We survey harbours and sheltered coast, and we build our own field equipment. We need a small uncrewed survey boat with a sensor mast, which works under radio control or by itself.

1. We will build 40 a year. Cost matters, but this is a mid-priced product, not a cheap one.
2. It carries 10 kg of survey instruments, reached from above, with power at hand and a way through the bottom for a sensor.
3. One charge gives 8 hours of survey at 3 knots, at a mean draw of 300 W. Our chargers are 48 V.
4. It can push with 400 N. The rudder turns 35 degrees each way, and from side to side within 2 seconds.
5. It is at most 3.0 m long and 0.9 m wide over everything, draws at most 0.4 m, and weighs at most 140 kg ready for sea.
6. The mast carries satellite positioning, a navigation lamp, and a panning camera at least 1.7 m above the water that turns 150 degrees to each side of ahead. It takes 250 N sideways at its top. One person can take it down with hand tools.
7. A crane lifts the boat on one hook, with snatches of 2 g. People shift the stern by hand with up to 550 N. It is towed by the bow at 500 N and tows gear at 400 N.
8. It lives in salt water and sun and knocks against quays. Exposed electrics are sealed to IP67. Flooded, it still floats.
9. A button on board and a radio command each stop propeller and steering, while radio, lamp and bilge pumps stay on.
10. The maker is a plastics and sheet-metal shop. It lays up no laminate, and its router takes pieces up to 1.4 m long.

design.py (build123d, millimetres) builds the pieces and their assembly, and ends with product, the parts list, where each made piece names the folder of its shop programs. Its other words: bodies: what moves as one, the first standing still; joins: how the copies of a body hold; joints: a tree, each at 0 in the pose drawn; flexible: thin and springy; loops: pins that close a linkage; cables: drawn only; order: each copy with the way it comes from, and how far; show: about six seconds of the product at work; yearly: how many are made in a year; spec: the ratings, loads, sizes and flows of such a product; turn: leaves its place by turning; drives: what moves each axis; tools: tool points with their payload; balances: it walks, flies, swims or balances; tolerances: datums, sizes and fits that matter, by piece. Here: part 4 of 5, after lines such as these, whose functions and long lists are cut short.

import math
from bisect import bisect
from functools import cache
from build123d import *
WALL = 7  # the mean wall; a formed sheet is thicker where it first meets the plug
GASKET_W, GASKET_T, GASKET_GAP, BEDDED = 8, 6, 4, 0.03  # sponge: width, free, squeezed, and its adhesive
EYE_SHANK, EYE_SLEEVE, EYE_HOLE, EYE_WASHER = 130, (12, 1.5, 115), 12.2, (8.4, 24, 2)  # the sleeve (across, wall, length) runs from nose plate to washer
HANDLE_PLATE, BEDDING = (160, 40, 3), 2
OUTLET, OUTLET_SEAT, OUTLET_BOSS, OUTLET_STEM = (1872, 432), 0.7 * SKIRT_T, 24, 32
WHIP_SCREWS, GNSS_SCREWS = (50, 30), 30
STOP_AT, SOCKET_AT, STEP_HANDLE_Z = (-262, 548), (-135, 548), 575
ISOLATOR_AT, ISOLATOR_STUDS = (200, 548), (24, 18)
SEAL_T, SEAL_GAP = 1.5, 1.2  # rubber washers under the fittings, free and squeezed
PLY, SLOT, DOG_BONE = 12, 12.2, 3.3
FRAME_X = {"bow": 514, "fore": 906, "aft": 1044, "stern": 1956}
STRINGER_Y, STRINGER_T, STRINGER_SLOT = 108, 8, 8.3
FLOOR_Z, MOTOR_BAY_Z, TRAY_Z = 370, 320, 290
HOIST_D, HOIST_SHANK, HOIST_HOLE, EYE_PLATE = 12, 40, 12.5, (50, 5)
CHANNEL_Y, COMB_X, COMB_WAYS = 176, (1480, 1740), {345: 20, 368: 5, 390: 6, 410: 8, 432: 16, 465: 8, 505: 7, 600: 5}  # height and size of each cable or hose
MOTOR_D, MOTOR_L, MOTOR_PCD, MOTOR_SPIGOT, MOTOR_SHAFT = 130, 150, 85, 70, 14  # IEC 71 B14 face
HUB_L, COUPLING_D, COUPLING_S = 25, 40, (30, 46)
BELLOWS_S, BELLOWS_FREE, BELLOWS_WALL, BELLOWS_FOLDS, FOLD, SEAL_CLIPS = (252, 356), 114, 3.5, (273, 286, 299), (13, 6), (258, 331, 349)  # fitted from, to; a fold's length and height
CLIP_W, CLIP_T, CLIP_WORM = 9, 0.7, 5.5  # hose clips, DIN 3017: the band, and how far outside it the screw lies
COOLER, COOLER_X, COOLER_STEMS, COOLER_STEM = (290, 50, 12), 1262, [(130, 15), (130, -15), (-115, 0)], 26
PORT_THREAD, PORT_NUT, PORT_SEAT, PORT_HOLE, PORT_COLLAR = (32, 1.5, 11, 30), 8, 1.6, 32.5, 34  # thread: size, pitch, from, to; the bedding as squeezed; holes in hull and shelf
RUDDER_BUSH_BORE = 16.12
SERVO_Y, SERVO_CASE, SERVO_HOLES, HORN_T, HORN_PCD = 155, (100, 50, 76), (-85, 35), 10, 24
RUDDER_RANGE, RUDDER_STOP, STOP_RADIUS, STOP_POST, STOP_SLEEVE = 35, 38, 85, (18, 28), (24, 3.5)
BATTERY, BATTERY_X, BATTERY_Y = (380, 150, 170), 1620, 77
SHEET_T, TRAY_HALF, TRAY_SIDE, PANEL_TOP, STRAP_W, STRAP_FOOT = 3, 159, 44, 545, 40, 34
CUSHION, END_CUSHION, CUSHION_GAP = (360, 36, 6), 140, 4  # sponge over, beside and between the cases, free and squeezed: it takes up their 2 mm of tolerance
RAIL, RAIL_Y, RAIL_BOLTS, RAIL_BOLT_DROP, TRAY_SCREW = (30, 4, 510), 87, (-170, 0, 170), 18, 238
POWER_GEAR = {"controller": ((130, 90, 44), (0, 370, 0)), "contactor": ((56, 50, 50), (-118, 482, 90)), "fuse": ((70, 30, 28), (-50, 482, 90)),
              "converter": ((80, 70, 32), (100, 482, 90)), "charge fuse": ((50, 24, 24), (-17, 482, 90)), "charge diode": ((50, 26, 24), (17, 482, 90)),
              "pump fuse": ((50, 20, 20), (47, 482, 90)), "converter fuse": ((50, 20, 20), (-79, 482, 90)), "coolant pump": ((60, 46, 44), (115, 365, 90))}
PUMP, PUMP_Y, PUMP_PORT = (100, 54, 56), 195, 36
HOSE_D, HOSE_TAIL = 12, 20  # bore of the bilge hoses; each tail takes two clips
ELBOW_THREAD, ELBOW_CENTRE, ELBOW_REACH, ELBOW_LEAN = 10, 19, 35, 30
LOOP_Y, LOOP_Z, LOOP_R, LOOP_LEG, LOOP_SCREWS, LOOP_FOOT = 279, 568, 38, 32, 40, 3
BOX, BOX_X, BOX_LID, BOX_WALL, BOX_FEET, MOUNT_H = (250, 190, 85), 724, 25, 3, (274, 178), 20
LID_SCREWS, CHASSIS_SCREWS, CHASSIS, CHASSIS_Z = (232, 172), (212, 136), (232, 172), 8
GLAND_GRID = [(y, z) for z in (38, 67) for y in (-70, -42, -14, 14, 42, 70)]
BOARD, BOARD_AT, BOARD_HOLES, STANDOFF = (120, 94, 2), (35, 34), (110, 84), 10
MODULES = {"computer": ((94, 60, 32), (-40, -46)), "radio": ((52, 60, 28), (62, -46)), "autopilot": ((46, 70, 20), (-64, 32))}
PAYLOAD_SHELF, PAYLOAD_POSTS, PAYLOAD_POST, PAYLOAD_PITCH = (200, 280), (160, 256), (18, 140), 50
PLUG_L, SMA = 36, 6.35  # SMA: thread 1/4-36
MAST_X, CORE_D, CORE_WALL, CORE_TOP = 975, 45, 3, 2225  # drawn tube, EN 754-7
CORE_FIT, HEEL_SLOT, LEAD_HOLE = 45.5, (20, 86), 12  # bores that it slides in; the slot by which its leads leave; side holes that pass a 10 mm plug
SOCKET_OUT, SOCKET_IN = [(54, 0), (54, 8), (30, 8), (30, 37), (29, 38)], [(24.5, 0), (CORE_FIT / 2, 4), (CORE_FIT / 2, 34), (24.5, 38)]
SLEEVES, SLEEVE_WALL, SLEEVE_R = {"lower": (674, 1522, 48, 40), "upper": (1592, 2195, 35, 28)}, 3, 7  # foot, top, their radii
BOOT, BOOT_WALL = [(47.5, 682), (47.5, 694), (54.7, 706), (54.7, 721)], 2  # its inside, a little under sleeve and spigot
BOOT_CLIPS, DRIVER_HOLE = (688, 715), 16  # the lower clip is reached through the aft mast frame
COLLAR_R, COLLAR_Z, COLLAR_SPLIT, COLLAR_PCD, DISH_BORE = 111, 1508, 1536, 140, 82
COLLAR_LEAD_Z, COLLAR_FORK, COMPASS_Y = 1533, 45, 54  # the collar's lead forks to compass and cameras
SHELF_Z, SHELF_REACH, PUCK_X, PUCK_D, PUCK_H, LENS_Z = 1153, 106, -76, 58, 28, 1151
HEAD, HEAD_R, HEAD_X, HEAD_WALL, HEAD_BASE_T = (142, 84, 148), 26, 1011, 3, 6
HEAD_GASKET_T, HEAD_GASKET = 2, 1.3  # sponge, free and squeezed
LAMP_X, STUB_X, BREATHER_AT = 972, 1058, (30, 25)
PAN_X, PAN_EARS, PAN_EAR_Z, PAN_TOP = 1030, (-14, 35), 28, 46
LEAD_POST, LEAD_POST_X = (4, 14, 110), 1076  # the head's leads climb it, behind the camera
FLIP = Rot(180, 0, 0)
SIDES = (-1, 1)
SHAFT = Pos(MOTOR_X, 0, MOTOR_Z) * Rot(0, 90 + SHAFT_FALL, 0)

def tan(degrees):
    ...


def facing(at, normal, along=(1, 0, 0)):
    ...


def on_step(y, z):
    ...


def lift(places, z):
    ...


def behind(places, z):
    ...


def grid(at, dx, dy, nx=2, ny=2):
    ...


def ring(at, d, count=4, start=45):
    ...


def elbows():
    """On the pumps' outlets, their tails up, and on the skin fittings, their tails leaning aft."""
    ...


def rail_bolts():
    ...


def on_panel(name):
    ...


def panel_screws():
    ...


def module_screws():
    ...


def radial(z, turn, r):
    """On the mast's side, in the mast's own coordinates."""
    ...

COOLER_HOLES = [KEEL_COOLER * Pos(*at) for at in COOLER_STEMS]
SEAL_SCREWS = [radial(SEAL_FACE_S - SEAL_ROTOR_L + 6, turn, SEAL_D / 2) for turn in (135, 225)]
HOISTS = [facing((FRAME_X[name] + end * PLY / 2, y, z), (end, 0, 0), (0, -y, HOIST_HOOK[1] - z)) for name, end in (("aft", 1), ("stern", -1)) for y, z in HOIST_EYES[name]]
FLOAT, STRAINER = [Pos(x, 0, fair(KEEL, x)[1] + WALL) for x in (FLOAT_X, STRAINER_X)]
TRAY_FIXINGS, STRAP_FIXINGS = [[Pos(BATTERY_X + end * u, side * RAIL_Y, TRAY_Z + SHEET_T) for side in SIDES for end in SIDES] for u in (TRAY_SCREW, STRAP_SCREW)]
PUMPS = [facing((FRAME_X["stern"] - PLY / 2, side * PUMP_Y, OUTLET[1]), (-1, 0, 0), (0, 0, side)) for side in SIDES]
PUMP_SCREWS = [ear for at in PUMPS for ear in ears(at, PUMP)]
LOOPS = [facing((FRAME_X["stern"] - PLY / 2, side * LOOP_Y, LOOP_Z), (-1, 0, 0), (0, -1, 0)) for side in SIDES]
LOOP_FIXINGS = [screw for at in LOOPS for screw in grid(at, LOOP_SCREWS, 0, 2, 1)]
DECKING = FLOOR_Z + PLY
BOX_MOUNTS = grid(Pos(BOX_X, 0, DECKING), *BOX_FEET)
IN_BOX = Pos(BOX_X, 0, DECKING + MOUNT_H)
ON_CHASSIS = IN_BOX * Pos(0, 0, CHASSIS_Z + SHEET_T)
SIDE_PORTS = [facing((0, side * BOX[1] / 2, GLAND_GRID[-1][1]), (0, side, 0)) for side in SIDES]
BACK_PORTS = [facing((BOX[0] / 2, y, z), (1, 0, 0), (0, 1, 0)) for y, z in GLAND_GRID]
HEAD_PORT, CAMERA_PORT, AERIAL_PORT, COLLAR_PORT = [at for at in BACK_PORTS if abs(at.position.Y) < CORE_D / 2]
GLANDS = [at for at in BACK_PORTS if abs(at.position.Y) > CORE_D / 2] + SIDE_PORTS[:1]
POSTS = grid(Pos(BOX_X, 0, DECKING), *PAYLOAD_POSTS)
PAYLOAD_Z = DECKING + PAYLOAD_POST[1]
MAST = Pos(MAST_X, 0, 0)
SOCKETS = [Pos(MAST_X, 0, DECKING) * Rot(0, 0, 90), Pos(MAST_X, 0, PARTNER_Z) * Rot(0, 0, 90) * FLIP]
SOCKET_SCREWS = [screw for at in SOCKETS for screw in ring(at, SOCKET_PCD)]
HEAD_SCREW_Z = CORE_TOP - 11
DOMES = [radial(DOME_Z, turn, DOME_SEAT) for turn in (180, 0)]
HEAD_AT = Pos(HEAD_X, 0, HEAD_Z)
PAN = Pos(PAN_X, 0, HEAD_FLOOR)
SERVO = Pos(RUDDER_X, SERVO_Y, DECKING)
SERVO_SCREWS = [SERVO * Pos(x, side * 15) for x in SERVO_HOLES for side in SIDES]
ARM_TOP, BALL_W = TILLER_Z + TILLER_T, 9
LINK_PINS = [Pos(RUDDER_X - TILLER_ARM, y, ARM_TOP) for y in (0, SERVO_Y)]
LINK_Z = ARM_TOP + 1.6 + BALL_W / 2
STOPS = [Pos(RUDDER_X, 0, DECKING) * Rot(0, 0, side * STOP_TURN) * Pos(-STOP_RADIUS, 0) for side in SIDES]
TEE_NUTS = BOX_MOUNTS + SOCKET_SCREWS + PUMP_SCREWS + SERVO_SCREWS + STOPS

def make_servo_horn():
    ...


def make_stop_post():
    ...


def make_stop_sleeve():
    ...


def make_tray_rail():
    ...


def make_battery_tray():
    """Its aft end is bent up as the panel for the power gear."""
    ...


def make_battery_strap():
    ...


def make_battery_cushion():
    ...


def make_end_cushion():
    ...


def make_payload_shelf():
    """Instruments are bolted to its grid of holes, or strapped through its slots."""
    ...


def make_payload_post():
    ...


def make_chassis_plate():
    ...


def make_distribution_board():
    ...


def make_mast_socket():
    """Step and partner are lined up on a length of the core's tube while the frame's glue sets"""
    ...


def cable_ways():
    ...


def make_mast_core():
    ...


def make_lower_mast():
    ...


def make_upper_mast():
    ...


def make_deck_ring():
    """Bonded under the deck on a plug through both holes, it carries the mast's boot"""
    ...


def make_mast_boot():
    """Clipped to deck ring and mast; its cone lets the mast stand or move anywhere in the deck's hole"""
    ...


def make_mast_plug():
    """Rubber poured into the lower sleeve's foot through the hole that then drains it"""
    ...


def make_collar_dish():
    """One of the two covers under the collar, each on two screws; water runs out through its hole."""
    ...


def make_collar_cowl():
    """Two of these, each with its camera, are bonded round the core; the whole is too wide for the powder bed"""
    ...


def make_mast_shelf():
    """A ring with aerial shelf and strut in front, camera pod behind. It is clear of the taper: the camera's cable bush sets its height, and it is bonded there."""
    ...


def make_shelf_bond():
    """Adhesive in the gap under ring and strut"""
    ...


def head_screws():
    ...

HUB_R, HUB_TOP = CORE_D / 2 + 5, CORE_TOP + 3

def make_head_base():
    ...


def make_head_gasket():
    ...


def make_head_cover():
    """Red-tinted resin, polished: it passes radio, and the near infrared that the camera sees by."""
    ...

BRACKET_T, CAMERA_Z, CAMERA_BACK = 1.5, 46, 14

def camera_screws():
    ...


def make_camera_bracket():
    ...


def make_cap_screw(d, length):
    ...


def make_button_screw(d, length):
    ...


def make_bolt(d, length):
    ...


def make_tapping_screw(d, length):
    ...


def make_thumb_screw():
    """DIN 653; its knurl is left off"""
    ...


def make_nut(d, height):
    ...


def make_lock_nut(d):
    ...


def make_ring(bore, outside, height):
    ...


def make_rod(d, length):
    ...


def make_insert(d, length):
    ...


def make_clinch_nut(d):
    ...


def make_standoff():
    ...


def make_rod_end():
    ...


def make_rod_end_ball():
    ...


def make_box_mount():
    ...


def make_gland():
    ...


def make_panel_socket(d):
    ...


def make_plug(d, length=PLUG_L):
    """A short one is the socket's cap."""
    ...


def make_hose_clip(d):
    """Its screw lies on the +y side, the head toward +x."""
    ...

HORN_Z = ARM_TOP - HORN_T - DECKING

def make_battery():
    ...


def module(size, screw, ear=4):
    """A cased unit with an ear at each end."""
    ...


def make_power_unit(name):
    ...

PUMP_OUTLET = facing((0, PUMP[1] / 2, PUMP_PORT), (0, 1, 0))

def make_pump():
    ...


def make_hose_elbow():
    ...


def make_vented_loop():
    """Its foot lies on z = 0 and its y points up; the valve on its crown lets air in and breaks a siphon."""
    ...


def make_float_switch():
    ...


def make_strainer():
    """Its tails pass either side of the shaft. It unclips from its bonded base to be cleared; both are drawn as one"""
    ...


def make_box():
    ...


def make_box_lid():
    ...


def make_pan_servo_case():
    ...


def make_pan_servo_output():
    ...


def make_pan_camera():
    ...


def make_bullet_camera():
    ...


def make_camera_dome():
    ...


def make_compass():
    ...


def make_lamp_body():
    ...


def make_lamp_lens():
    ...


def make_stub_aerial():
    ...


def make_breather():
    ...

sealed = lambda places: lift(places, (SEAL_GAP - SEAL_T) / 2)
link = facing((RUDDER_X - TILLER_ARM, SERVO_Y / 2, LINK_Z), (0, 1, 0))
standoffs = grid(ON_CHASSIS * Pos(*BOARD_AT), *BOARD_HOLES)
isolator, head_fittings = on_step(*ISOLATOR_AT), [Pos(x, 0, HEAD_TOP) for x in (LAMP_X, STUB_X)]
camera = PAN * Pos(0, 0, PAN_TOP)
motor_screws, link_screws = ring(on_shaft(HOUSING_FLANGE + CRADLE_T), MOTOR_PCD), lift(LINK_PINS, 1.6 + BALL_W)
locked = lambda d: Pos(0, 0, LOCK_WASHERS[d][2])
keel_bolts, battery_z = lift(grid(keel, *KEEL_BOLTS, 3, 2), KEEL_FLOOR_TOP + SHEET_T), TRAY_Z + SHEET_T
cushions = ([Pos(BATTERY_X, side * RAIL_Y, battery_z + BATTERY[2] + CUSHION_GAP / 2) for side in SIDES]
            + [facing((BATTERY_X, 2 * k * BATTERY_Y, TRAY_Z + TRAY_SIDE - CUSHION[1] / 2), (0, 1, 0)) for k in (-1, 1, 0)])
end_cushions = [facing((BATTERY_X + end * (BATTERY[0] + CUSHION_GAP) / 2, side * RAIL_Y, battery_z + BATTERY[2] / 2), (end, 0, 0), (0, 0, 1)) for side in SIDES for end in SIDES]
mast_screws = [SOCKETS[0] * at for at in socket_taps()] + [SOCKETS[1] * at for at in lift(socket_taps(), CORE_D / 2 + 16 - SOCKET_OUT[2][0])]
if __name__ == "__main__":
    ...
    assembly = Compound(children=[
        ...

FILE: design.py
        *[at * make_cap_screw(6, 20) for at in lift(SERVO_SCREWS + PUMP_SCREWS, 5)],  # Unit screw
        SERVO * Pos(0, 0, HORN_Z) * make_servo_horn(),  # Servo horn-1
        *[at * make_button_screw(4, 14) for at in ring(SERVO * Pos(0, 0, HORN_Z + HORN_T), HORN_PCD)],  # Horn screw
        *[at * make_ring(6.4, 12, 1.6) for at in LINK_PINS],  # Link washer
        *[at * make_rod_end_ball() for at in lift(LINK_PINS, LINK_Z - ARM_TOP)],  # Rod end ball
        *[at * Rot(0, 0, turn) * make_rod_end() for at, turn in zip(lift(LINK_PINS, LINK_Z - ARM_TOP), (0, 180))],  # Rod end
        *[at * locked(6) * make_cap_screw(6, 20) for at in link_screws],  # Link screw
        link * Pos(0, 0, SERVO_Y / 2 - 20) * make_rod(6, SERVO_Y - 40),  # Link rod-1
        *[link * turn * Pos(0, 0, SERVO_Y / 2 - 33) * make_nut(6, 3) for turn in (Rot(), FLIP)],  # Link nut
        *[at * make_stop_post() for at in STOPS],  # Stop post
        *[at * make_stop_sleeve() for at in STOPS],  # Stop sleeve
        *[at * make_button_screw(6, 40) for at in lift(STOPS, STOP_POST[1])],  # Stop screw

        *[Pos(BATTERY_X, 0, TRAY_Z) * Rot(0, 0, turn) * Pos(0, STRINGER_Y - STRINGER_T / 2) * FLIP * make_tray_rail() for turn in (180, 0)],  # Tray rail
        *[at * make_bolt(6, 25) for at in behind(rail_bolts(), STRINGER_T + RAIL[1])],  # Rail bolt
        *[at * make_ring(6.4, 18, 1.6) for at in rail_bolts()],  # Rail washer
        *[at * make_lock_nut(6) for at in lift(rail_bolts(), 1.6)],  # Rail nut
        *[at * make_clinch_nut(6) for at in behind(TRAY_FIXINGS + STRAP_FIXINGS, SHEET_T + RAIL[1])],  # Rail clinch nut
        Pos() * make_battery_tray(),  # Battery tray-1
        *[at * make_button_screw(6, 12) for at in TRAY_FIXINGS],  # Tray screw
        *[Pos(BATTERY_X, side * BATTERY_Y, battery_z) * make_battery() for side in SIDES],  # Battery
        *[Pos(BATTERY_X, side * RAIL_Y, battery_z) * make_battery_strap() for side in SIDES],  # Battery strap
        *[at * make_battery_cushion() for at in lift(cushions, -CUSHION[2] / 2)],  # Battery cushion
        *[at * make_end_cushion() for at in lift(end_cushions, -CUSHION[2] / 2)],  # End cushion
        *[at * make_button_screw(6, 16) for at in lift(STRAP_FIXINGS, SHEET_T)],  # Strap screw
        on_panel("controller") * make_power_unit("controller"),  # Motor controller-1
        on_panel("contactor") * make_power_unit("contactor"),  # Contactor-1
        on_panel("fuse") * make_power_unit("fuse"),  # Main fuse-1
        on_panel("converter") * make_power_unit("converter"),  # Converter-1
        on_panel("charge fuse") * make_power_unit("charge fuse"),  # Charge fuse-1
        on_panel("charge diode") * make_power_unit("charge diode"),  # Charge diode-1
        on_panel("pump fuse") * make_power_unit("pump fuse"),  # Pump fuse-1
        on_panel("converter fuse") * make_power_unit("converter fuse"),  # Converter fuse-1
        on_panel("coolant pump") * make_power_unit("coolant pump"),  # Coolant pump-1
        *[at * make_clinch_nut(5) for at in behind(panel_screws(), SHEET_T)],  # Clinch nut
        *[at * make_cap_screw(5, 10) for at in lift(panel_screws(), 4)],  # Panel screw
        *[at * make_pump() for at in PUMPS],  # Bilge pump
        STRAINER * make_strainer(),  # Bilge strainer-1
        FLOAT * make_float_switch(),  # Float switch-1
        *[at * make_hose_elbow() for at in elbows()],  # Hose elbow
        *[at * make_vented_loop() for at in LOOPS],  # Vented loop
        *[at * make_tapping_screw(4.2, 13) for at in lift(LOOP_FIXINGS, LOOP_FOOT)],  # Loop screw

        *[at * make_box_mount() for at in BOX_MOUNTS],  # Box mount
        IN_BOX * make_box(),  # Electronics box-1
        IN_BOX * Pos(0, 0, BOX[2]) * make_box_lid(),  # Box lid-1
        *[at * make_button_screw(6, 8) for at in lift(BOX_MOUNTS, MOUNT_H + BOX_WALL)],  # Box screw
        *[at * make_cap_screw(4, 35) for at in grid(IN_BOX * Pos(0, 0, BOX[2] + BOX_LID), *LID_SCREWS)],  # Lid screw
        *[at * make_gland() for at in [IN_BOX * at for at in GLANDS] + [MAST * Pos(0, 0, HUB_TOP)]],  # Cable gland
        IN_BOX * HEAD_PORT * make_panel_socket(12),  # Head socket-1
        IN_BOX * HEAD_PORT * make_plug(12),  # Head plug-1
        *[IN_BOX * at * make_panel_socket(8) for at in (CAMERA_PORT, COLLAR_PORT)],  # Sensor socket
        *[IN_BOX * at * make_plug(8) for at in (CAMERA_PORT, COLLAR_PORT)],  # Sensor plug
        IN_BOX * AERIAL_PORT * make_panel_socket(SMA),  # Aerial socket-1
        IN_BOX * AERIAL_PORT * make_plug(SMA),  # Aerial plug-1

        IN_BOX * SIDE_PORTS[1] * make_panel_socket(12),  # Payload socket-1
        IN_BOX * SIDE_PORTS[1] * make_plug(12, 16),  # Payload cap-1
        *[at * make_payload_post() for at in POSTS],  # Payload post
        *[at * make_ring(6.4, 18, 1.6) for at in behind(POSTS, PLY)],  # Post washer
        *[at * make_button_screw(6, 25) for at in behind(POSTS, PLY + 1.6)],  # Post screw
        Pos(BOX_X, 0, PAYLOAD_Z) * make_payload_shelf(),  # Payload shelf-1
        IN_BOX * Pos(0, 0, CHASSIS_Z) * make_chassis_plate(),  # Chassis plate-1
        *[at * make_button_screw(4, 8) for at in grid(ON_CHASSIS, *CHASSIS_SCREWS)],  # Chassis screw
        ON_CHASSIS * Pos(*MODULES["computer"][1]) * module(MODULES["computer"][0], 3),  # Mission computer-1
        ON_CHASSIS * Pos(*MODULES["radio"][1]) * module(MODULES["radio"][0], 3),  # Radio modem-1
        ON_CHASSIS * Pos(*MODULES["autopilot"][1]) * module(MODULES["autopilot"][0], 3),  # Autopilot-1
        *[ON_CHASSIS * at * make_button_screw(3, 8) for at in lift(module_screws(), 4)],  # Module screw
        *[at * make_standoff() for at in standoffs],  # Standoff
        ON_CHASSIS * Pos(*BOARD_AT, STANDOFF) * make_distribution_board(),  # Distribution board-1
        *[at * make_button_screw(3, 6) for at in lift(standoffs, STANDOFF + BOARD[2])],  # Board screw

        *[at * make_mast_socket() for at in SOCKETS],  # Mast socket
        *[at * make_cap_screw(6, 20) for at in lift(SOCKET_SCREWS, SOCKET_OUT[1][1])],  # Socket screw
        *[at * make_thumb_screw() for at in mast_screws + lift(POSTS, PAYLOAD_POST[1] + SHEET_T)],  # Thumb screw
        MAST * make_mast_core(),  # Mast core-1
        *[MAST * at * make_ring(4, LEAD_HOLE + 2, 26) for at in lift(cable_ways(), -CORE_WALL - 1)],  # Cable bush
        MAST * make_lower_mast(),  # Lower mast-1
        MAST * make_upper_mast(),  # Upper mast-1
        Pos() * make_deck_ring(),  # Deck ring-1
        MAST * make_mast_boot(),  # Mast boot-1
        MAST * Pos(0, 0, BOOT_CLIPS[0]) * make_hose_clip(2 * (BOOT[0][0] + BOOT_WALL)),  # Lower boot clip-1
        MAST * Pos(0, 0, BOOT_CLIPS[1]) * make_hose_clip(2 * (BOOT[-1][0] + BOOT_WALL)),  # Upper boot clip-1
        MAST * make_mast_plug(),  # Mast plug-1
        MAST * make_mast_shelf(),  # Mast shelf-1
        MAST * make_shelf_bond(),  # Shelf bond-1
        MAST * radial(LENS_Z, 0, 80) * make_bullet_camera(),  # Stern camera-1
        *[MAST * Rot(0, 0, turn) * make_collar_dish() for turn in (270, 90)],  # Collar dish
        *[MAST * Rot(0, 0, turn) * make_collar_cowl() for turn in (180, 0)],  # Collar cowl
        *[at * make_tapping_screw(4.2, 19) for at in behind(ring(MAST * Pos(0, 0, COLLAR_SPLIT), COLLAR_PCD), 4)],  # Collar screw
        MAST * Pos(0, COMPASS_Y, SLEEVES["upper"][0] - 3) * Rot(0, 0, 90) * FLIP * make_compass(),  # Compass-1
        *[MAST * at * make_bullet_camera() for at in DOMES],  # Collar camera
        *[MAST * at * make_camera_dome() for at in DOMES],  # Camera dome
        HEAD_AT * make_head_base(),  # Head base-1
        *[MAST * radial(HEAD_SCREW_Z, turn, HUB_R) * make_button_screw(3, 8) for turn in (90, 270)],  # Head hub screw
        MAST * Pos(0, 0, CORE_TOP) * FLIP * make_nut(16, 8),  # Gland nut-1
        HEAD_AT * Pos(0, 0, HEAD_BASE_T + (HEAD_GASKET - HEAD_GASKET_T) / 2) * make_head_gasket(),  # Head gasket-1
        HEAD_AT * Pos(0, 0, HEAD_BASE_T + HEAD_GASKET) * make_head_cover(),  # Head cover-1
        *[HEAD_AT * at * make_insert(4, 8) for at in behind(head_screws(), -HEAD_BASE_T - HEAD_GASKET)],  # Head insert
        *[HEAD_AT * at * FLIP * make_button_screw(4, 16) for at in head_screws()],  # Head screw
        HEAD_AT * Pos(*BREATHER_AT) * FLIP * make_breather(),  # Breather-1
        HEAD_AT * Pos(*BREATHER_AT, HEAD_BASE_T) * make_nut(8, 4),  # Breather nut-1
        *[at * make_ring(12, 22, SEAL_T) for at in sealed(head_fittings)],  # Head seal
        head_fittings[0] * Pos(0, 0, SEAL_GAP) * make_lamp_body(),  # Navigation lamp-1
        head_fittings[0] * Pos(0, 0, SEAL_GAP + 5) * make_lamp_lens(),  # Lamp lens-1
        head_fittings[1] * Pos(0, 0, SEAL_GAP) * make_stub_aerial(),  # Stub aerial-1
        *[at * make_nut(12, 6) for at in behind(head_fittings, HEAD_WALL)],  # Head nut
        PAN * make_pan_servo_case(),  # Pan servo-1
        PAN * make_pan_servo_output(),  # Pan servo output-1
        *[PAN * Pos(x, 0, PAN_EAR_Z + 2.5) * make_tapping_screw(2.9, 9.5) for x in PAN_EARS],  # Pan servo screw
        camera * make_camera_bracket(),  # Camera bracket-1
        camera * make_pan_camera(),  # Pan camera-1
        *[camera * at * make_button_screw(3, 6) for at in grid(Pos(0, 0, BRACKET_T), 0, 14, 1, 2) + camera_screws()],  # Camera screw
    ])


# ---------------------------------------------------------------- what the product is made of
def xyz(v):
    return [round(c, 3) for c in Vector(v)]


def way(at, mm=1):
    """So far along a place's z."""
    return Plane(at).z_dir * mm


def thread(male, d, pitch, z0, z1, places=(Pos(),)):
    return [{"male": male, "d": d, "pitch": pitch, "from": xyz((at * Pos(0, 0, z0)).position), "to": xyz((at * Pos(0, 0, z1)).position)} for at in places]


def made(material, finish, *names):
    return {name: {"folder": name.lower().replace(" ", "_"), "material": material, "finish": finish} for name in names}


def stainless(**sizes):
    return {name.replace("_", " "): {"bought": size, "material": "stainless steel 316", "finish": "stainless steel"} for name, size in sizes.items()}


def unit(name, material, finish, grams, threads=()):
    return {"bought": name, "material": material, "finish": finish, "grams": grams, **({"threads": threads} if threads else {})}


def every(name, last, first=1):
    return [f"{name}-{k}" for k in range(first, last + 1)]


def joined(how, to, *names):
    return [[name, to, how] for name in names]


def put(names, *moves):
    """One step of the order; the moves lead from the piece's place outward."""
    step = {"put": [names] if isinstance(names, str) else names}
    if len(moves) == 1:
        return {**step, "from": xyz(Vector(moves[0]).normalized()), "travel": round(Vector(moves[0]).length)}
    return {**step, "path": [xyz(move) for move in moves]} if moves else step


def each(name, places, mm, *moves, first=1):
    return [put(f"{name}-{k}", way(at, mm), *moves) for k, at in enumerate(places, first)]


def group(name, steps, *moves):
    return [{"group": name, "steps": steps}, put("@" + name, *moves)]


def cable(d, *corners, finish="black rubber", last="hull"):
    """Straight runs, and bends of a little over three diameters' radius at the corners."""
    p = [Vector(c) for c in corners]
    ways = [(b - a).normalized() for a, b in zip(p, p[1:])]
    through = [["hull", xyz(p[0]), xyz(ways[0])]]
    for c, u, v in zip(p[1:], ways, ways[1:]):
        back = 3.3 * d * tan(u.get_angle(v) / 2)
        through += [["hull", xyz(c - u * back), xyz(u)], ["hull", xyz(c + v * back), xyz(v)]]
    return {"d": d, "finish": finish, "through": through + [[last, xyz(p[-1]), xyz(ways[-1])]]}


def terminal(name, end, *leads):
    """On a unit of the power panel (end -1 is its upper or port terminal), and so far in front of it."""
    length, width, height = POWER_GEAR[name][0]
    return [(on_panel(name) * Pos(end * (length / 2 - 10), 0, height + 8 + lead)).position for lead in leads]


def port(at, *leads):
    return [(at * Pos(0, 0, lead)).position for lead in leads]


def from_cooler(side, z):
    """From that stem, out past the shaft and up through the tray's notch."""
    x, y, keel = COOLER_HOLES[side > 0].position
    top = keel + COOLER_STEM - BEDDING
    return [(x, y, top), (x, y, top + 14), (x, side * 58, top + 66), (x, side * 58, z)]


def hose(*corners):
    return cable(8, *corners, finish="blue plastic")


def from_isolator(side, row):
    """From a stud of the drive's pole (row -1) or the converter's, forward over the aft foam and through the bulkhead's window."""
    stud, bend = under(on_step(*ISOLATOR_AT) * Pos(side * ISOLATOR_STUDS[0] / 2, row * ISOLATOR_STUDS[1] / 2), 55 + SEAL_GAP, 92 - 10 * row)
    return [stud, bend, *[(x, bend.Y, 592 + 7 * row) for x in (bend.X, 1940 if row < 0 else 1868)]]


def pole(y, top):
    return [(BATTERY_X + BATTERY[0] / 2 - 30, y, z) for z in (TRAY_Z + SHEET_T + BATTERY[2] + 14, top)]


def gland(y, row, x):
    """From inside the box, out through that gland as far as x."""
    return [(at, y, DECKING + MOUNT_H + GLAND_GRID[-row][1]) for at in (BOX_X + BOX[0] / 2 - 9, x)]


def channel(side, z, x):
    """Aft through the combs, between the batteries and the side foam."""
    return [(1130, side * CHANNEL_Y, z), (x, side * CHANNEL_Y, z)]


def from_charging_socket(dy, z, name):
    y = -171 + dy
    return [*under(on_step(SOCKET_AT[0] + dy, SOCKET_AT[1]), 30 - SEAL_GAP, 75), (2128, y, 336), (1826, y, 336), (1826, y, z), (1826, POWER_GEAR[name][1][0], z), *terminal(name, 1, 30, 0)]


def up_mast(socket, way_in, dx, dy, top):
    """From its plug on the box, in through the heel's slot at (y, z), and up the core."""
    y, z = way_in
    return [*port(IN_BOX * socket, PLUG_L, PLUG_L + 10), (MAST_X - 38, y, z), (MAST_X + dx, dy, z), (MAST_X + dx, dy, top)]


def up_post(side, y):
    """From the head's gland round the camera's foot, below its view, and up the post behind it."""
    low, post = GLAND_TOP + 15, LEAD_POST_X - 4.5
    return [(MAST_X, side, GLAND_TOP), (MAST_X, side, low), (PAN_X - 25, side * 32, low), (PAN_X + 25, side * 32, low - 6), (post, y, low - 6)]


def tail(elbow, *leads):
    return [(elbow * Pos(ELBOW_REACH + lead, 0, -ELBOW_CENTRE)).position for lead in leads]


def bilge_hose(*corners):
    return cable(HOSE_D + 4, *corners, finish="light grey plastic")


def loop_leg(side, end, *leads):
    """Under the inboard (-1) or outboard leg of a vented loop."""
    return [(FRAME_X["stern"] - PLY / 2 - PUMP_PORT, side * (LOOP_Y + end * LOOP_R), LOOP_Z - LOOP_LEG - lead) for lead in leads]


def under(at, *depths):
    return port(at, *[-z for z in depths])


def plug_on(name, dx, dy, *heights):
    """Above a socket on the board or on a module in the box."""
    top, (x, y) = (STANDOFF + BOARD[2], BOARD_AT) if name == "board" else (MODULES[name][0][2], MODULES[name][1])
    return [(BOX_X + x + dx, y + dy, z or ON_CHASSIS.position.Z + top) for z in heights]


def in_box(y, row, *socket):
    """A lead from that gland, over and down into a socket."""
    start = gland(y, row, BOX_X + BOX[0] / 2 - 21)
    return cable(4, *start, *plug_on(*socket, start[0][2] + (14 if row == HIGH else 28), None), finish="grey plastic")


def from_side(side, *socket):
    """The same from a side wall of the box."""
    start = under(IN_BOX * SIDE_PORTS[side > 0], 9, 22)
    return cable(3, *start, *plug_on(*socket, start[0].Z + 6, None), finish="grey plastic")


def jumper(board_x, board_y, *socket):
    return cable(4, *plug_on("board", board_x, board_y, None, DECKING + 80), *plug_on(*socket, DECKING + 80, None), finish="red plastic")


def data_link(start, end, z):
    """Between the sockets of two modules, so high over the plywood floor under the box."""
    return cable(4, *plug_on(*start, None, DECKING + z), *plug_on(*end, DECKING + z, None), finish="blue plastic")


ABOVE, AHEAD, ASTERN = Vector(0, 0, 900), Vector(-1, 0, 0), Vector(1, 0, 0)
DROP, RISE, AFT = Vector(0, 0, 120), Vector(0, 0, -120), way(SHAFT)
LOW, HIGH = 0, 1  # rows of glands
MOTOR_NAME = "water-cooled brushless marine motor 48 V 2 kW 2000 rpm 10 N m, IP67, IEC 71 B14 face, with Hall sensors and thermistor"
SERVO_NAME = "sealed servo actuator 24 V 40 W 12 N m, 200:1 metal gears, absolute encoder"
PAN_NAME = "pan servo 5 V 3 W 0.5 N m, 360 degrees, magnetic encoder"
WHIP_NAME = "marine whip aerial 868 MHz, 1.05 m, on a ratchet mount 1-14"
LAMP_NAME = "tricolour LED navigation lamp 24 V 2 W"
SEAL_NAME = f"marine face seal for a 16 mm shaft and a 30 mm tube, water-lubricated, vented; bellows {BELLOWS_FREE} mm free, 40 N at {BELLOWS_S[1] - BELLOWS_S[0]} mm"
BOX_NAME = "sealed enclosure IP67 250 x 190 x 110 with gasket and feet"
ROD_END_NAME = "stainless female rod end M6 with PTFE liner"
RAIL_NUTS = {k: every("Rail clinch nut", 2 * k, 2 * k - 1) + every("Rail clinch nut", 2 * k + 4, 2 * k + 3) for k in (1, 2)}
FOAM_NAME = "two-part polyurethane foaming resin, 35 g/l"
SEALANT_NAME = "elastic polyurethane marine adhesive sealant"
HATCH_RETAINERS = {"Fore": (4, 1), "Mid": (8, 5), "Aft": (16, 9), "Stern": (20, 17)}
BUTT_STRAPS = ["Port butt strap-1", "Starboard butt strap-1"]
FRAMES = {"Collision bulkhead": "Fore deck-1", "Fore mast frame": "Fore deck-1", "Aft mast frame": "Fore deck-1", "Aft bulkhead": "Aft deck-1"}
GLAND_TOP = HUB_TOP + 25
HATCH_BATTENS = {"Fore": ["Fore front batten-1", "Fore back batten-1"], "Mid": ["Mid batten-1"],
                 "Aft": [f"Aft {name} batten-1" for name in ("front", "second", "third", "back")], "Stern": every("Stern batten", 2)}


def hoist_steps(k, *moves):
    at = HOISTS[k - 1]
    return [put(name, way(at, mm), *moves) for name, mm in ((f"Eye plate-{k}", 50), (f"Hoisting eye-{k}", 50), (f"Eye plate-{k + 3}", -50), (f"Hoisting nut-{k}", -50))]


def hatch_steps(name, *steps):
    return group(name.lower() + " hatch", [put(name + " hatch-1"), put(HATCH_BATTENS[name], RISE), put(every("Screw retainer", *HATCH_RETAINERS[name]), RISE), *steps], DROP * 2)


def poured(*names):
    return [{"put": [name], "in_place": "poured"} for name in names]


def connector(name, kind, d, pitch, grams, plug="plug"):
    return {f"{name} socket": unit(f"panel socket {kind}, IP67, panel thread M16x1.5", "brass", "nickel", grams, thread(True, 16, 1.5, 0, -8) + thread(True, d, pitch, 3, 11)),
            f"{name} {plug}": unit(f"screw-on {plug} {kind}, IP67", "brass", "nickel", grams / 2, thread(False, d, pitch, 4, 11))}


def tee_nuts(places, mm=-40):
    return [put([f"Tee nut-{TEE_NUTS.index(at) + 1}" for at in places], way(places[0], mm))]


product = {
    "name": "Autonomous surface vessel with a sensor mast",
    "yearly": 40,
    "pieces": {
        **made("ASA", "white plastic", "Hull", "Fore deck", "Aft deck", "Port butt strap", "Starboard butt strap", "Seam strap", "Fore hatch", "Mid hatch", "Aft hatch", "Stern hatch",
               "Fore front batten", "Fore back batten", "Mid batten", "Aft front batten", "Aft second batten", "Aft third batten", "Aft back batten", "Stern batten", "Stringer", "Stern floor"),
        **made("foam", "black rubber", "Port fender", "Starboard fender", "Battery cushion", "End cushion", "Head gasket"),
        **made("rubber EPDM", "black rubber", "Nose pad", "Handle bedding", "Whip bedding", "Aerial bedding", "Tow bedding", "Rudder bedding", "Cable comb", "Stop sleeve", "Mast boot"),
        **made("stainless steel 316", "stainless steel", "Nose plate", "Lifting handle", "Handle plate", "Hatch pull", "Tow sleeve", "Keel sleeve", "Keel backing plate", "Skeg flange", "Skeg web", "Skeg fin",
               "Eye sleeve", "Stern tube", "Propeller shaft", "Thrust spindle", "Spindle washer", "Bearing spacer", "Rudder stock", "Rudder tube", "Rudder backing ring"),
        **made("ABS", "white plastic", "Breasthook", "Keel floor"),
        **made("plywood", "plywood", "Collision bulkhead", "Fore mast frame", "Aft mast frame", "Aft bulkhead", "Fore floor", "Steering shelf", "Step plate", "Partner plate"),
        **made("stainless steel 316", "black paint", "Port tow cheek", "Starboard tow cheek"),
        **made("aluminium 5052-H32", "aluminium", "Tow backing plate", "Eye plate", "Motor cradle", "Battery tray", "Battery strap", "Chassis plate", "Payload shelf", "Camera bracket"),
        **made("aluminium 6061-T6", "aluminium", "Thrust housing", "Tiller", "Servo horn", "Stop post", "Tray rail", "Payload post", "Mast socket", "Mast core"),
        **made("acetal (POM)", "white plastic", "Stern bush"),
        **made("PVC", "black plastic", "Lower mast", "Upper mast"),
        **made("PA12", "black plastic", "Rudder blade", "Deck ring", "Mast shelf", "Collar dish", "Collar cowl"),
        **made("PA12", "#e01810 paint", "Head base"),
        **made("resin", "#e01810 plastic", "Head cover"),
        **made("FR4", "green plastic", "Distribution board"),
        **stainless(Hatch_screw="ISO7380 M6x25", Pull_washer="ISO7089 M6", Pull_nut="ISO7040 M6", Nose_screw="TAPPING 4.2x32", Handle_nut="ISO7040 M12", Eye_nut="ISO7040 M8",
                    Hoisting_nut="ISO7040 M12", Rotor_set_screw="ISO4026 M5x10",
                    Skin_nut="ISO4035 M16", Transducer_nut="ISO4032 M20", Cooler_washer="ISO7089 M12", Cooler_nut="ISO4032 M12", Deck_aerial_screw="ISO7380 M4x16", Shelf_aerial_screw="ISO7380 M4x12",
                    Whip_screw="ISO7380 M5x25", Whip_washer="ISO7089 M5", Whip_nut="ISO7040 M5", Tow_bracket_bolt="ISO4017 M8x30", Tow_bracket_nut="ISO7040 M8", Tow_pin="ISO4017 M10x130", Tow_pin_washer="ISO7089 M10",
                    Tow_pin_nut="ISO7040 M10", Hub_set_screw="ISO4026 M5x10", Spindle_screw="ISO4762 M5x16", Motor_screw="ISO4762 M6x25", Cradle_bolt="ISO4017 M8x35",
                    Cradle_nut="ISO7040 M8", Bush_screw="ISO4026 M3x4", Propeller_screw="ISO4017 M8x25", Keel_bolt="ISO4017 M8x65", Anode_screw="ISO4762 M8x16", Unit_screw="ISO4762 M6x20",
                    Horn_screw="ISO7380 M4x14", Link_washer="ISO7089 M6", Link_screw="ISO4762 M6x20", Link_rod="ROD M6x115", Link_nut="ISO4035 M6", Stop_screw="ISO7380 M6x40", Rail_bolt="ISO4017 M6x25",
                    Rail_nut="ISO7040 M6", Rail_clinch_nut="CLINCH M6", Tray_screw="ISO7380 M6x12", Strap_screw="ISO7380 M6x16", Clinch_nut="CLINCH M5", Panel_screw="ISO4762 M5x10",
                    Box_screw="ISO7380 M6x8", Lid_screw="ISO4762 M4x35", Chassis_screw="ISO7380 M4x8", Module_screw="ISO7380 M3x8", Board_screw="ISO7380 M3x6", Socket_screw="ISO4762 M6x20",
                    Post_screw="ISO7380 M6x25", Loop_screw="TAPPING 4.2x13", Collar_screw="TAPPING 4.2x19", Head_hub_screw="ISO7380 M3x8", Gland_nut="ISO4035 M16x1.5", Head_screw="ISO7380 M4x16",
                    Head_nut="ISO4035 M12", Breather_nut="ISO4035 M8", Pan_servo_screw="TAPPING 2.9x9.5", Camera_screw="ISO7380 M3x6"),
        **{name: unit(f"slotted spring pin ISO 8752 {size}, heavy duty, stainless", "stainless spring steel 301", "stainless steel", grams)
           for name, size, grams in (("Shaft pin", "6 x 28", 3.7), ("Tiller pin", "5 x 35", 3.3))},
        **{name: unit(f"wedge-lock washer pair M{d}, A4", "stainless steel 316", "stainless steel", grams) for name, d, grams in (("Small lock washer", 5, 0.6), ("Lock washer", 6, 0.9), ("Large lock washer", 8, 1.2))},
        **{name: unit(f"sealing washer {size} x {SEAL_T}, EPDM", "rubber EPDM", "black rubber", grams)
           for name, size, grams in (("Sealing washer", "6 x 17", 0.4), ("Head seal", "12 x 22", 0.5), ("Outlet seal", "16 x 24", 0.5), ("Plug seal", "16 x 28", 0.7), ("Panel seal", "22 x 30", 0.6))},
        "Rivet nut": unit("closed-end blind rivet nut M6, flat head with seal, sheet 6-8, A4", "stainless steel 316", "stainless steel", 8, thread(False, 6, 1, -9, -19)),
        "Screw retainer": unit("nylon retaining washer M6, 12 x 2.5", "PA6", "white plastic", 0.3),  # the hatch stops on it, and it keeps screw and washer in the hatch
        "Blade pin": unit("grooved pin ISO 8740 5 x 22, A4", "stainless steel 316", "stainless steel", 3.4),
        "Thumb screw": unit("knurled thumb screw DIN 653 M6 x 16 with locking patch, A4", "stainless steel 316", "stainless steel", 21, thread(True, 6, 1, 0, -16)),
        **{name: unit(f"worm-drive hose clip DIN 3017, {size}, band {CLIP_W}, A4", "stainless steel 316", "stainless steel", grams)
           for name, size, grams in (("Bellows clip", "25-40", 16), ("Lower boot clip", "90-110", 27), ("Upper boot clip", "100-120", 29))},
        "Tube vent": unit("membrane air vent for 4 mm hose, watertight, on an adhesive base", "PA6", "black plastic", 10),
        **connector("Head", "M12 hybrid, 8 poles and coax", 12, 1, 24), **connector("Sensor", "M8, 8 poles", 8, 1, 18),
        **connector("Aerial", "SMA", SMA, 25.4 / 36, 16), **connector("Payload", "M12, 8 poles, 24 V 2 A and data", 12, 1, 24, "cap"),
        "Head insert": {"bought": "INSERT M4x8"},  # bonded in, as the cover's resin doesn't melt
        "Cable gland": {"bought": "GLAND M16"},  # seals on cables of 4.5 to 10 mm
        # Sealed and greased for life. The seats, k6 and H7, are drawn at their nominal sizes
        **{f"Bearing {name} ring": unit("ball bearing 6004-2RS, 20 x 42 x 12, stainless", "stainless steel 420", "stainless steel", grams) for name, grams in (("inner", 22), ("outer", 45))},
        **{f"{name} hatch seal": unit(f"self-adhesive hollow EPDM sponge strip {GASKET_W} x {GASKET_T}, 60 N a metre", "foam", "black rubber", grams) for name, grams in (("Fore", 14), ("Mid", 11), ("Aft", 25), ("Stern", 14))},
        **{name: unit("large washer ISO7093 M6, 18 x 1.6, A4", "stainless steel 316", "stainless steel", 2.8) for name in ("Hatch washer", "Post washer", "Rail washer")},
        "Eye washer": unit("large washer ISO7093 M8, 24 x 2, A4", "stainless steel 316", "stainless steel", 6.3),
        "Cradle washer": unit("thick clamping washer DIN 6340 M8, 23 x 4, A4", "stainless steel 316", "stainless steel", 11.5),
        "Panel nut": unit("thin panel nut M22x1.5, hexagon 27, 3 thick, brass", "brass", "nickel", 6, thread(False, 22, 1.5, 0, 3)),
        "Tee nut": unit("tee nut M6 x 9, four prongs, A4", "stainless steel 316", "stainless steel", 3.8, thread(False, 6, 1, -7.7, 1.3)),
        "Standoff": unit("male-female hexagon standoff M3 x 10 + 5, brass", "brass", "brass", 2, thread(True, 3, 0.5, 0, -5) + thread(False, 3, 0.5, STANDOFF, STANDOFF - 7)),
        "Key": unit("parallel key DIN6885 A 5 x 5 x 20, A4", "stainless steel 316", "stainless steel", 3.7),
        "Circlip": {**unit("bore circlip DIN 472 42 x 1.75, groove 44.5 x 1.85, stainless", "stainless spring steel 301", "stainless steel", 5.4), "flexible": True},
        "Shaft seal": unit(SEAL_NAME, "carbon graphite", "dark grey plastic", 30),
        "Seal bellows": unit(SEAL_NAME, "rubber NBR", "black rubber", 49),
        "Seal rotor": unit(SEAL_NAME, "stainless steel 316", "stainless steel", 115, thread(False, 5, 0.8, 0, -10, SEAL_SCREWS)),
        "Rudder seal": unit("rotary shaft seal 16 x 26 x 7, type A, nbr, stainless spring, packed with grease", "rubber NBR", "black rubber", 6),
        "Rudder tube nut": unit("thin back nut M32x1.5, hexagon 41, 8 thick, A4", "stainless steel 316", "stainless steel", 45, thread(False, *PORT_THREAD[:2], 0, PORT_NUT)),
        "Bearing seal": unit("rotary shaft seal 28 x 42 x 7, type A, nbr, stainless spring, packed with grease", "rubber NBR", "black rubber", 13),
        "Rudder bush": unit(f"flanged plain bush 16 x 18 x 17, flange 24, acetal, for use under water, bore {RUDDER_BUSH_BORE} as fitted", "acetal (POM)", "white plastic", 1.6),
        "Thrust washer": unit("PTFE thrust washer 16 x 36 x 2", "PTFE", "white plastic", 3.5),
        "Rod end": unit(ROD_END_NAME, "stainless steel 316", "stainless steel", 19.6, thread(False, 6, 1, 0, -14, [facing((0, 30, 0), (0, 1, 0))])),
        "Rod end ball": unit(ROD_END_NAME, "stainless steel 420", "stainless steel", 5.4),
        "Box mount": unit("rubber buffer mount 20 x 20 M6, stud 18 mm and tapped hole", "rubber NR", "black rubber", 20, thread(True, 6, 1, 0, -18) + thread(False, 6, 1, MOUNT_H, MOUNT_H - 6)),
        "Towing eye": unit(f"eye bolt M8 x {EYE_SHANK}, A4", "stainless steel 316", "stainless steel", 80, thread(True, 8, 1.25, 0, -EYE_SHANK)),
        "Hoisting eye": unit(f"lifting eye bolt M12 x {HOIST_SHANK}, head to DIN 580, 340 kg, 170 kg on a side wall, A4", "stainless steel 316", "stainless steel", 185, thread(True, HOIST_D, 1.75, 0, -HOIST_SHANK)),
        **{f"{name} foam": unit(FOAM_NAME, "resin", "#e6d9a8 plastic", grams) for name, grams in (("Bow", 1100), ("Port", 950), ("Starboard", 950), ("Aft", 330))},  # rigid foam once it has risen
        "Cable bush": unit("split rubber cable sealing plug 4 x 14 x 26", "rubber EPDM", "black rubber", 4.2),
        "Mast plug": unit("pourable polyurethane mast sealant", "rubber", "black rubber", 310),
        **{name: unit(SEALANT_NAME, "rubber", "black rubber", grams) for name, grams in (
            ("Port stringer bed", 95), ("Starboard stringer bed", 95), ("Tube sealant", 12), ("Skeg bedding", 95), ("Cooler bedding", 33), ("Rudder tube sealant", 3), ("Shelf bond", 7),
            ("Collision bulkhead bed", 85), ("Fore mast frame bed", 80), ("Aft mast frame bed", 80), ("Aft bulkhead bed", 75))},
        "Chock": unit("pourable epoxy chocking resin", "resin", "orange plastic", 28),
        "Propulsion motor": unit(MOTOR_NAME, "aluminium", "black paint", 4800, thread(False, 6, 1, 0, -14, ring(Pos(), MOTOR_PCD))),
        "Motor rotor": unit(MOTOR_NAME, "steel", "steel", 2200),
        "Coupling hub": unit("jaw coupling hub 40 mm, bore 14 with keyway", "aluminium", "aluminium", 85, thread(False, 5, 0.8, 0, -10.7, [radial(-13, 180, COUPLING_D / 2)])),
        "Coupling spider": unit("jaw coupling spider 40 mm, 98 Shore A, 17 N m", "TPU", "red plastic", 9),
        "Propeller": unit("three-blade propeller 200 x 170, bore 16 with keyway", "phosphor bronze", "bronze", 750),
        "Anode": unit("zinc disc anode 56 mm", "zinc", "zinc", 150),
        "Shaft anode": unit("zinc shaft collar anode 16 x 36 x 20, two halves with clamp screws", "zinc", "zinc", 115),
        "Rudder servo": unit(SERVO_NAME, "aluminium", "black paint", 800),
        "Servo output": unit(SERVO_NAME, "stainless steel 304", "stainless steel", 50, thread(False, 4, 0.7, 0, -5.5, ring(Pos(0, 0, HORN_Z), HORN_PCD))),
        "Battery": unit("LiFePO4 battery 48 V 30 Ah with BMS protection, thermistor and folding handles", "ABS", "dark grey plastic", 15000),
        "Motor controller": unit("water-cooled brushless motor controller 48 V 50 A, 100 A peak, CAN, with precharge", "aluminium", "black paint", 750),
        "Contactor": unit("DC contactor 48 V 100 A, normally open, coil 24 V 4 W", "PA6", "black plastic", 300),
        "Main fuse": unit("fuse 80 A 80 V DC in a covered holder", "PA6", "black plastic", 90),
        "Converter fuse": unit("fuse 10 A 80 V DC in a covered holder", "PA6", "black plastic", 25),
        "Charge fuse": unit("fuse 20 A 80 V DC in a covered holder", "PA6", "black plastic", 40),
        "Charge diode": unit("ideal-diode module 80 V 30 A, potted", "aluminium", "black paint", 60),
        "Pump fuse": unit("fuse 2 A 80 V DC in a covered holder", "PA6", "black plastic", 25),
        "Coolant pump": unit("coolant pump 48 V 8 W, 2 l/min, with header tank and push-in ports 8 mm", "PPS-GF40", "black plastic", 260),
        "Keel cooler": unit("keel cooler plate 290 x 50, three M12 stems, push-in ports 8 mm", "phosphor bronze", "bronze", 900, thread(True, 12, 1.75, 0, -COOLER_STEM, [Pos(*at) for at in COOLER_STEMS])),
        "Isolator switch": unit("keyed two-pole battery isolator switch 48 V 100 A, IP67, 22 mm", "PA6", "red plastic", 190, thread(True, 22, 1.5, -WALL, 8)),
        "Converter": unit("DC converter 48 V to 24 V 10 A 240 W, fused", "aluminium", "aluminium", 330),
        "Bilge pump": unit("diaphragm bilge pump 24 V 30 W, 8 l/min, with check valve", "PP", "dark grey plastic", 600, thread(True, 16, 2, 0, ELBOW_THREAD, [PUMP_OUTLET])),
        "Bilge strainer": unit("twin bilge strainer for 12 mm hose, on a snap-off base", "ABS", "white plastic", 25),
        "Float switch": unit("bilge float switch, reed contact, closes at 16 mm, opens at 11 mm, IP68", "ABS", "white plastic", 15),
        "Hose elbow": unit("hose elbow M16 female, tail for 12 mm hose", "PA6", "white plastic", 10, thread(False, 16, 2, 0, -ELBOW_THREAD - 2)),
        "Vented loop": unit("vented loop with anti-siphon valve, tails for 12 mm hose", "PP", "white plastic", 35),
        "Bilge outlet": unit("skin fitting M16 with clam-shell hood", "PA6", "white plastic", 14, thread(True, 16, 2, 0, -OUTLET_STEM)),
        "Drain plug": unit("transom drain plug M16", "PA6", "black plastic", 9, thread(True, 16, 2, 0, -24)),
        "Depth transducer": unit("through-hull depth transducer 200 kHz, 24 V 1 W, M20 stem", "PA6", "black plastic", 110, thread(True, 20, 2.5, 0, -26)),
        "Sensor port": unit("through-hull blanking plug M20", "PA6", "black plastic", 14, thread(True, 20, 2.5, 0, -26)),
        "Deck vent": unit("low-profile deck vent 160 mm with a watertight membrane", "ASA", "dark grey plastic", 160),
        "GNSS aerial": unit("active GNSS aerial 5 V, 58 mm, IP67", "ASA", "white plastic", 80, thread(False, 4, 0.7, 0, 10, grid(Pos(), 0, GNSS_SCREWS, 1, 2))),
        "Whip mount": unit(WHIP_NAME, "PA6", "white plastic", 60),
        "Whip swivel": unit(WHIP_NAME, "PA6", "white plastic", 40),
        "Whip foot": unit(WHIP_NAME, "stainless steel 316", "stainless steel", 60),
        "Whip ferrule": unit(WHIP_NAME, "stainless steel 316", "dark grey paint", 60),
        "Whip aerial": unit(WHIP_NAME, "glass laminate", "white plastic", 150),
        "Emergency stop button": unit("emergency stop button 22 mm, 30 mm head, twist release, 2 NC, IP67", "PA6", "red plastic", 50, thread(True, 22, 1.5, 0, -16)),
        "Charging socket": unit("charging socket 60 V 20 A, 22 mm, IP68, with cap", "PA6", "black plastic", 35, thread(True, 22, 1.5, 0, -16)),
        "Electronics box": unit(BOX_NAME, "PC", "light grey plastic", 620, thread(False, 16, 1.5, 0, -BOX_WALL, BACK_PORTS + SIDE_PORTS) + thread(False, 4, 0.7, 0, -6, grid(Pos(0, 0, CHASSIS_Z), *CHASSIS_SCREWS))
                                + thread(False, 4, 0.7, 0, -12, grid(Pos(0, 0, BOX[2]), *LID_SCREWS))),
        "Box lid": unit("clear lid with gasket for the enclosure 250 x 190", "PC", "clear", 260),
        "Mission computer": unit("cased mission computer 24 V 8 W with Ethernet, serial ports, CAN and humidity sensor", "aluminium", "black paint", 230),
        "Radio modem": unit("radio modem 868 MHz and LTE, 5 V 3 W, with serial port, Ethernet and stop relay", "aluminium", "blue paint", 90),
        "Autopilot": unit("autopilot 5 V 2 W with gyro, dual GNSS receiver, two serial ports and CAN", "aluminium", "orange paint", 75),
        **{name: unit("bullet camera 19 mm, 5 V 1 W, IP68", "aluminium", "black paint", 22) for name in ("Stern camera", "Collar camera")},
        "Camera dome": unit("clear optical dome 26 mm", "acrylic", "clear", 2),
        "Compass": unit("potted compass module 5 V, CAN", "ABS", "black plastic", 18),
        "Breather": unit("membrane breather M8 with O-ring", "PA6", "black plastic", 2, thread(True, 8, 1.25, 0, -12)),
        "Navigation lamp": unit(LAMP_NAME, "ASA", "black plastic", 45, thread(True, 12, 1.75, 0, -12)),
        "Lamp lens": unit(LAMP_NAME, "PC", "white plastic", 25),
        "Stub aerial": unit("stub aerial LTE and 2.4 GHz, M12 stud", "ASA", "black plastic", 35, thread(True, 12, 1.75, 0, -12)),
        "Pan servo": unit(PAN_NAME, "PA6", "black plastic", 52),
        "Pan servo output": unit(PAN_NAME, "aluminium", "aluminium", 6, thread(False, 3, 0.5, 0, -5.5, grid(Pos(0, 0, PAN_TOP), 0, 14, 1, 2))),
        "Pan camera": unit("near-infrared camera 30 mm, 5 V 2 W, with M12 lens", "aluminium", "black paint", 40, thread(False, 3, 0.5, -BRACKET_T, -8, camera_screws())),
    },
    "bodies": {
        "hull": ["Hull-1"],
        "shaft": ["Motor rotor-1", *every("Key", 3), *every("Coupling hub", 2), "Coupling spider-1", "Hub set screw-1", "Spindle washer-1", "Small lock washer-1", "Spindle screw-1", "Thrust spindle-1", "Bearing spacer-1",
                  *every("Bearing inner ring", 2), "Propeller shaft-1", "Shaft pin-1", "Seal rotor-1", *every("Rotor set screw", 2), "Shaft anode-1", "Propeller-1", "Large lock washer-1", "Propeller screw-1"],
        "horn": ["Servo output-1", "Servo horn-1", *every("Horn screw", 4), "Link washer-2", "Rod end ball-2", "Lock washer-6", "Link screw-2"],
        "link": [*every("Rod end", 2), "Link rod-1", *every("Link nut", 2)],
        "rudder": ["Rudder blade-1", "Rudder stock-1", *every("Blade pin", 3), "Tiller-1", "Tiller pin-1", "Link washer-1", "Rod end ball-1", "Lock washer-5", "Link screw-1"],
        "camera": ["Pan servo output-1", "Camera bracket-1", "Pan camera-1", *every("Camera screw", 4)],
    },
    "joins": [
        # The frame's slots and laps are bonded too, and its seams have fillets of adhesive that aren't drawn
        *joined("glue", "Hull-1", "Fore deck-1", "Aft deck-1", *every("Keel floor", 3), "Stern floor-1", *every("Seam strap", 2),
                "Port fender-1", "Starboard fender-1", "Bilge strainer-1", "Float switch-1", "Bow foam-1", "Port foam-1", "Starboard foam-1"),
        *joined("glue", "Port stringer bed-1", "Hull-1", "Stringer-1"), *joined("glue", "Starboard stringer bed-1", "Hull-1", "Stringer-2"), *joined("glue", "Tube sealant-1", "Hull-1", "Stern tube-1"),
        *[join for frame, deck in FRAMES.items() for join in joined("glue", f"{frame} bed-1", f"{frame}-1", "Hull-1", deck) + joined("glue", f"{frame}-1", *every("Stringer", 2))],
        *joined("glue", "Skeg bedding-1", "Hull-1", "Skeg flange-1"), *joined("glue", "Rudder tube sealant-1", "Rudder tube-1", "Steering shelf-1"),
        *[join for k in (1, 2, 3) for join in joined("glue", f"Keel floor-{k}", *every("Stringer", 2), *every("Keel sleeve", 2 * k, 2 * k - 1))],
        *joined("glue", "Fore deck-1", *BUTT_STRAPS, "Breasthook-1", "Fore hatch seal-1", "Mid hatch seal-1", "Deck ring-1", *every("Seam strap", 2)),
        *joined("glue", "Aft deck-1", *BUTT_STRAPS, "Aft hatch seal-1", "Stern hatch seal-1", "Deck vent-1", *every("Seam strap", 2)),
        *[join for stringer in every("Stringer", 2) for join in joined("glue", stringer, "Fore floor-1", "Steering shelf-1", "Stern floor-1")],
        *[join for frame in ("Fore mast frame-1", "Aft mast frame-1") for join in joined("glue", frame, "Step plate-1", "Partner plate-1")],
        *joined("glue", "Port foam-1", "Cable comb-1", "Cable comb-3", "Tube vent-1"), *joined("glue", "Starboard foam-1", "Cable comb-2", "Cable comb-4"),
        *[join for name, battens in HATCH_BATTENS.items() for join in joined("glue", name + " hatch-1", *battens)],
        *[join for k in (1, 2) for join in joined("glue", f"Battery strap-{k}", f"Battery cushion-{k}", *every("End cushion", 2 * k, 2 * k - 1)) + joined("glue", f"Stringer-{k}", f"Chock-{k}")],
        *joined("glue", "Battery tray-1", *every("Battery cushion", 4, 3)), ["Battery cushion-5", "Battery-1", "glue"],
        ["Aft foam-1", "Aft bulkhead-1", "glue"], *joined("glue", "Eye sleeve-1", "Fore deck-1", "Breasthook-1"),
        *joined("glue", "Lower mast-1", "Mast plug-1", "Shelf bond-1"), ["Mast shelf-1", "Shelf bond-1", "glue"], *joined("glue", "Mast core-1", "Mast plug-1", "Head base-1"),
        *[join for k in (1, 2) for join in joined("glue", f"Collar cowl-{k}", "Mast core-1", "Upper mast-1", "Compass-1", f"Collar camera-{k}", f"Camera dome-{k}")], ["Collar cowl-1", "Collar cowl-2", "glue"],
        ["Stern camera-1", "Mast shelf-1", "glue"], *joined("glue", "Head cover-1", *every("Head insert", 4)),
        ["Skin nut-3", "Hull-1", "glue"],
        # Bedded in sealant, which stays soft and is cut to take them out. It also fills the holes round every bolt, leg and stem through hull and deck
        *joined("glue", "Hull-1", "Depth transducer-1", "Sensor port-1"), *joined("glue", "Cooler bedding-1", "Hull-1", "Keel cooler-1"),
        # Threadlocker or thread sealant, which a key undoes
        *joined("glue", "Servo output-1", *every("Horn screw", 4)), ["Hub set screw-1", "Coupling hub-1", "glue"], *joined("glue", "Stern tube-1", *every("Bush screw", 4)),
        ["Rudder tube nut-1", "Rudder tube-1", "glue"], *joined("glue", "Seal rotor-1", *every("Rotor set screw", 2)), *[[f"Post screw-{k}", f"Payload post-{k}", "glue"] for k in range(1, 5)],
        *[join for k in (1, 2) for join in joined("glue", f"Bilge outlet-{k}", f"Skin nut-{k}", f"Hose elbow-{k + 2}")],
        *joined("weld", "Stern tube-1", "Skeg web-1", "Skeg fin-1"), ["Skeg flange-1", "Skeg web-1", "weld"], ["Lifting handle-1", "Handle plate-1", "weld"],

        *joined("crimp", "Fore deck-1", *every("Rivet nut", 8)), *joined("crimp", "Aft deck-1", *every("Rivet nut", 20, 9)),
        *[join for board, last, first in (("Fore floor-1", 4, 1), ("Step plate-1", 8, 5), ("Partner plate-1", 12, 9), ("Aft bulkhead-1", 16, 13), ("Steering shelf-1", 22, 17))
          for join in joined("press", board, *every("Tee nut", last, first))],
        *joined("press", "Battery tray-1", *every("Clinch nut", 2 * len(POWER_GEAR))),
        *[join for k, nuts in RAIL_NUTS.items() for join in joined("press", f"Tray rail-{k}", *nuts)],
        *[[f"Stop sleeve-{k}", f"Stop post-{k}", "press"] for k in (1, 2)],
        *joined("press", "Thrust spindle-1", *every("Bearing inner ring", 2), "Shaft pin-1"),
        *joined("press", "Stern tube-1", *every("Stern bush", 2)),
        *joined("clamp", "Seal bellows-1", "Stern tube-1", *every("Bellows clip", 3)), *joined("clamp", "Mast boot-1", "Deck ring-1", "Lower mast-1", "Upper boot clip-1", "Lower boot clip-1"),
        *joined("press", "Rudder tube-1", *every("Rudder bush", 2), *every("Rudder seal", 2)),
        *joined("press", "Rudder stock-1", *every("Blade pin", 3), "Tiller pin-1"), *joined("press", "Rudder blade-1", *every("Blade pin", 3)),
        *joined("press", "Mast core-1", *every("Cable bush", 3)),
        ["Circlip-1", "Thrust housing-1", "snap"], ["Bearing seal-1", "Thrust housing-1", "press"], ["Shaft anode-1", "Propeller shaft-1", "clamp"],
    ],
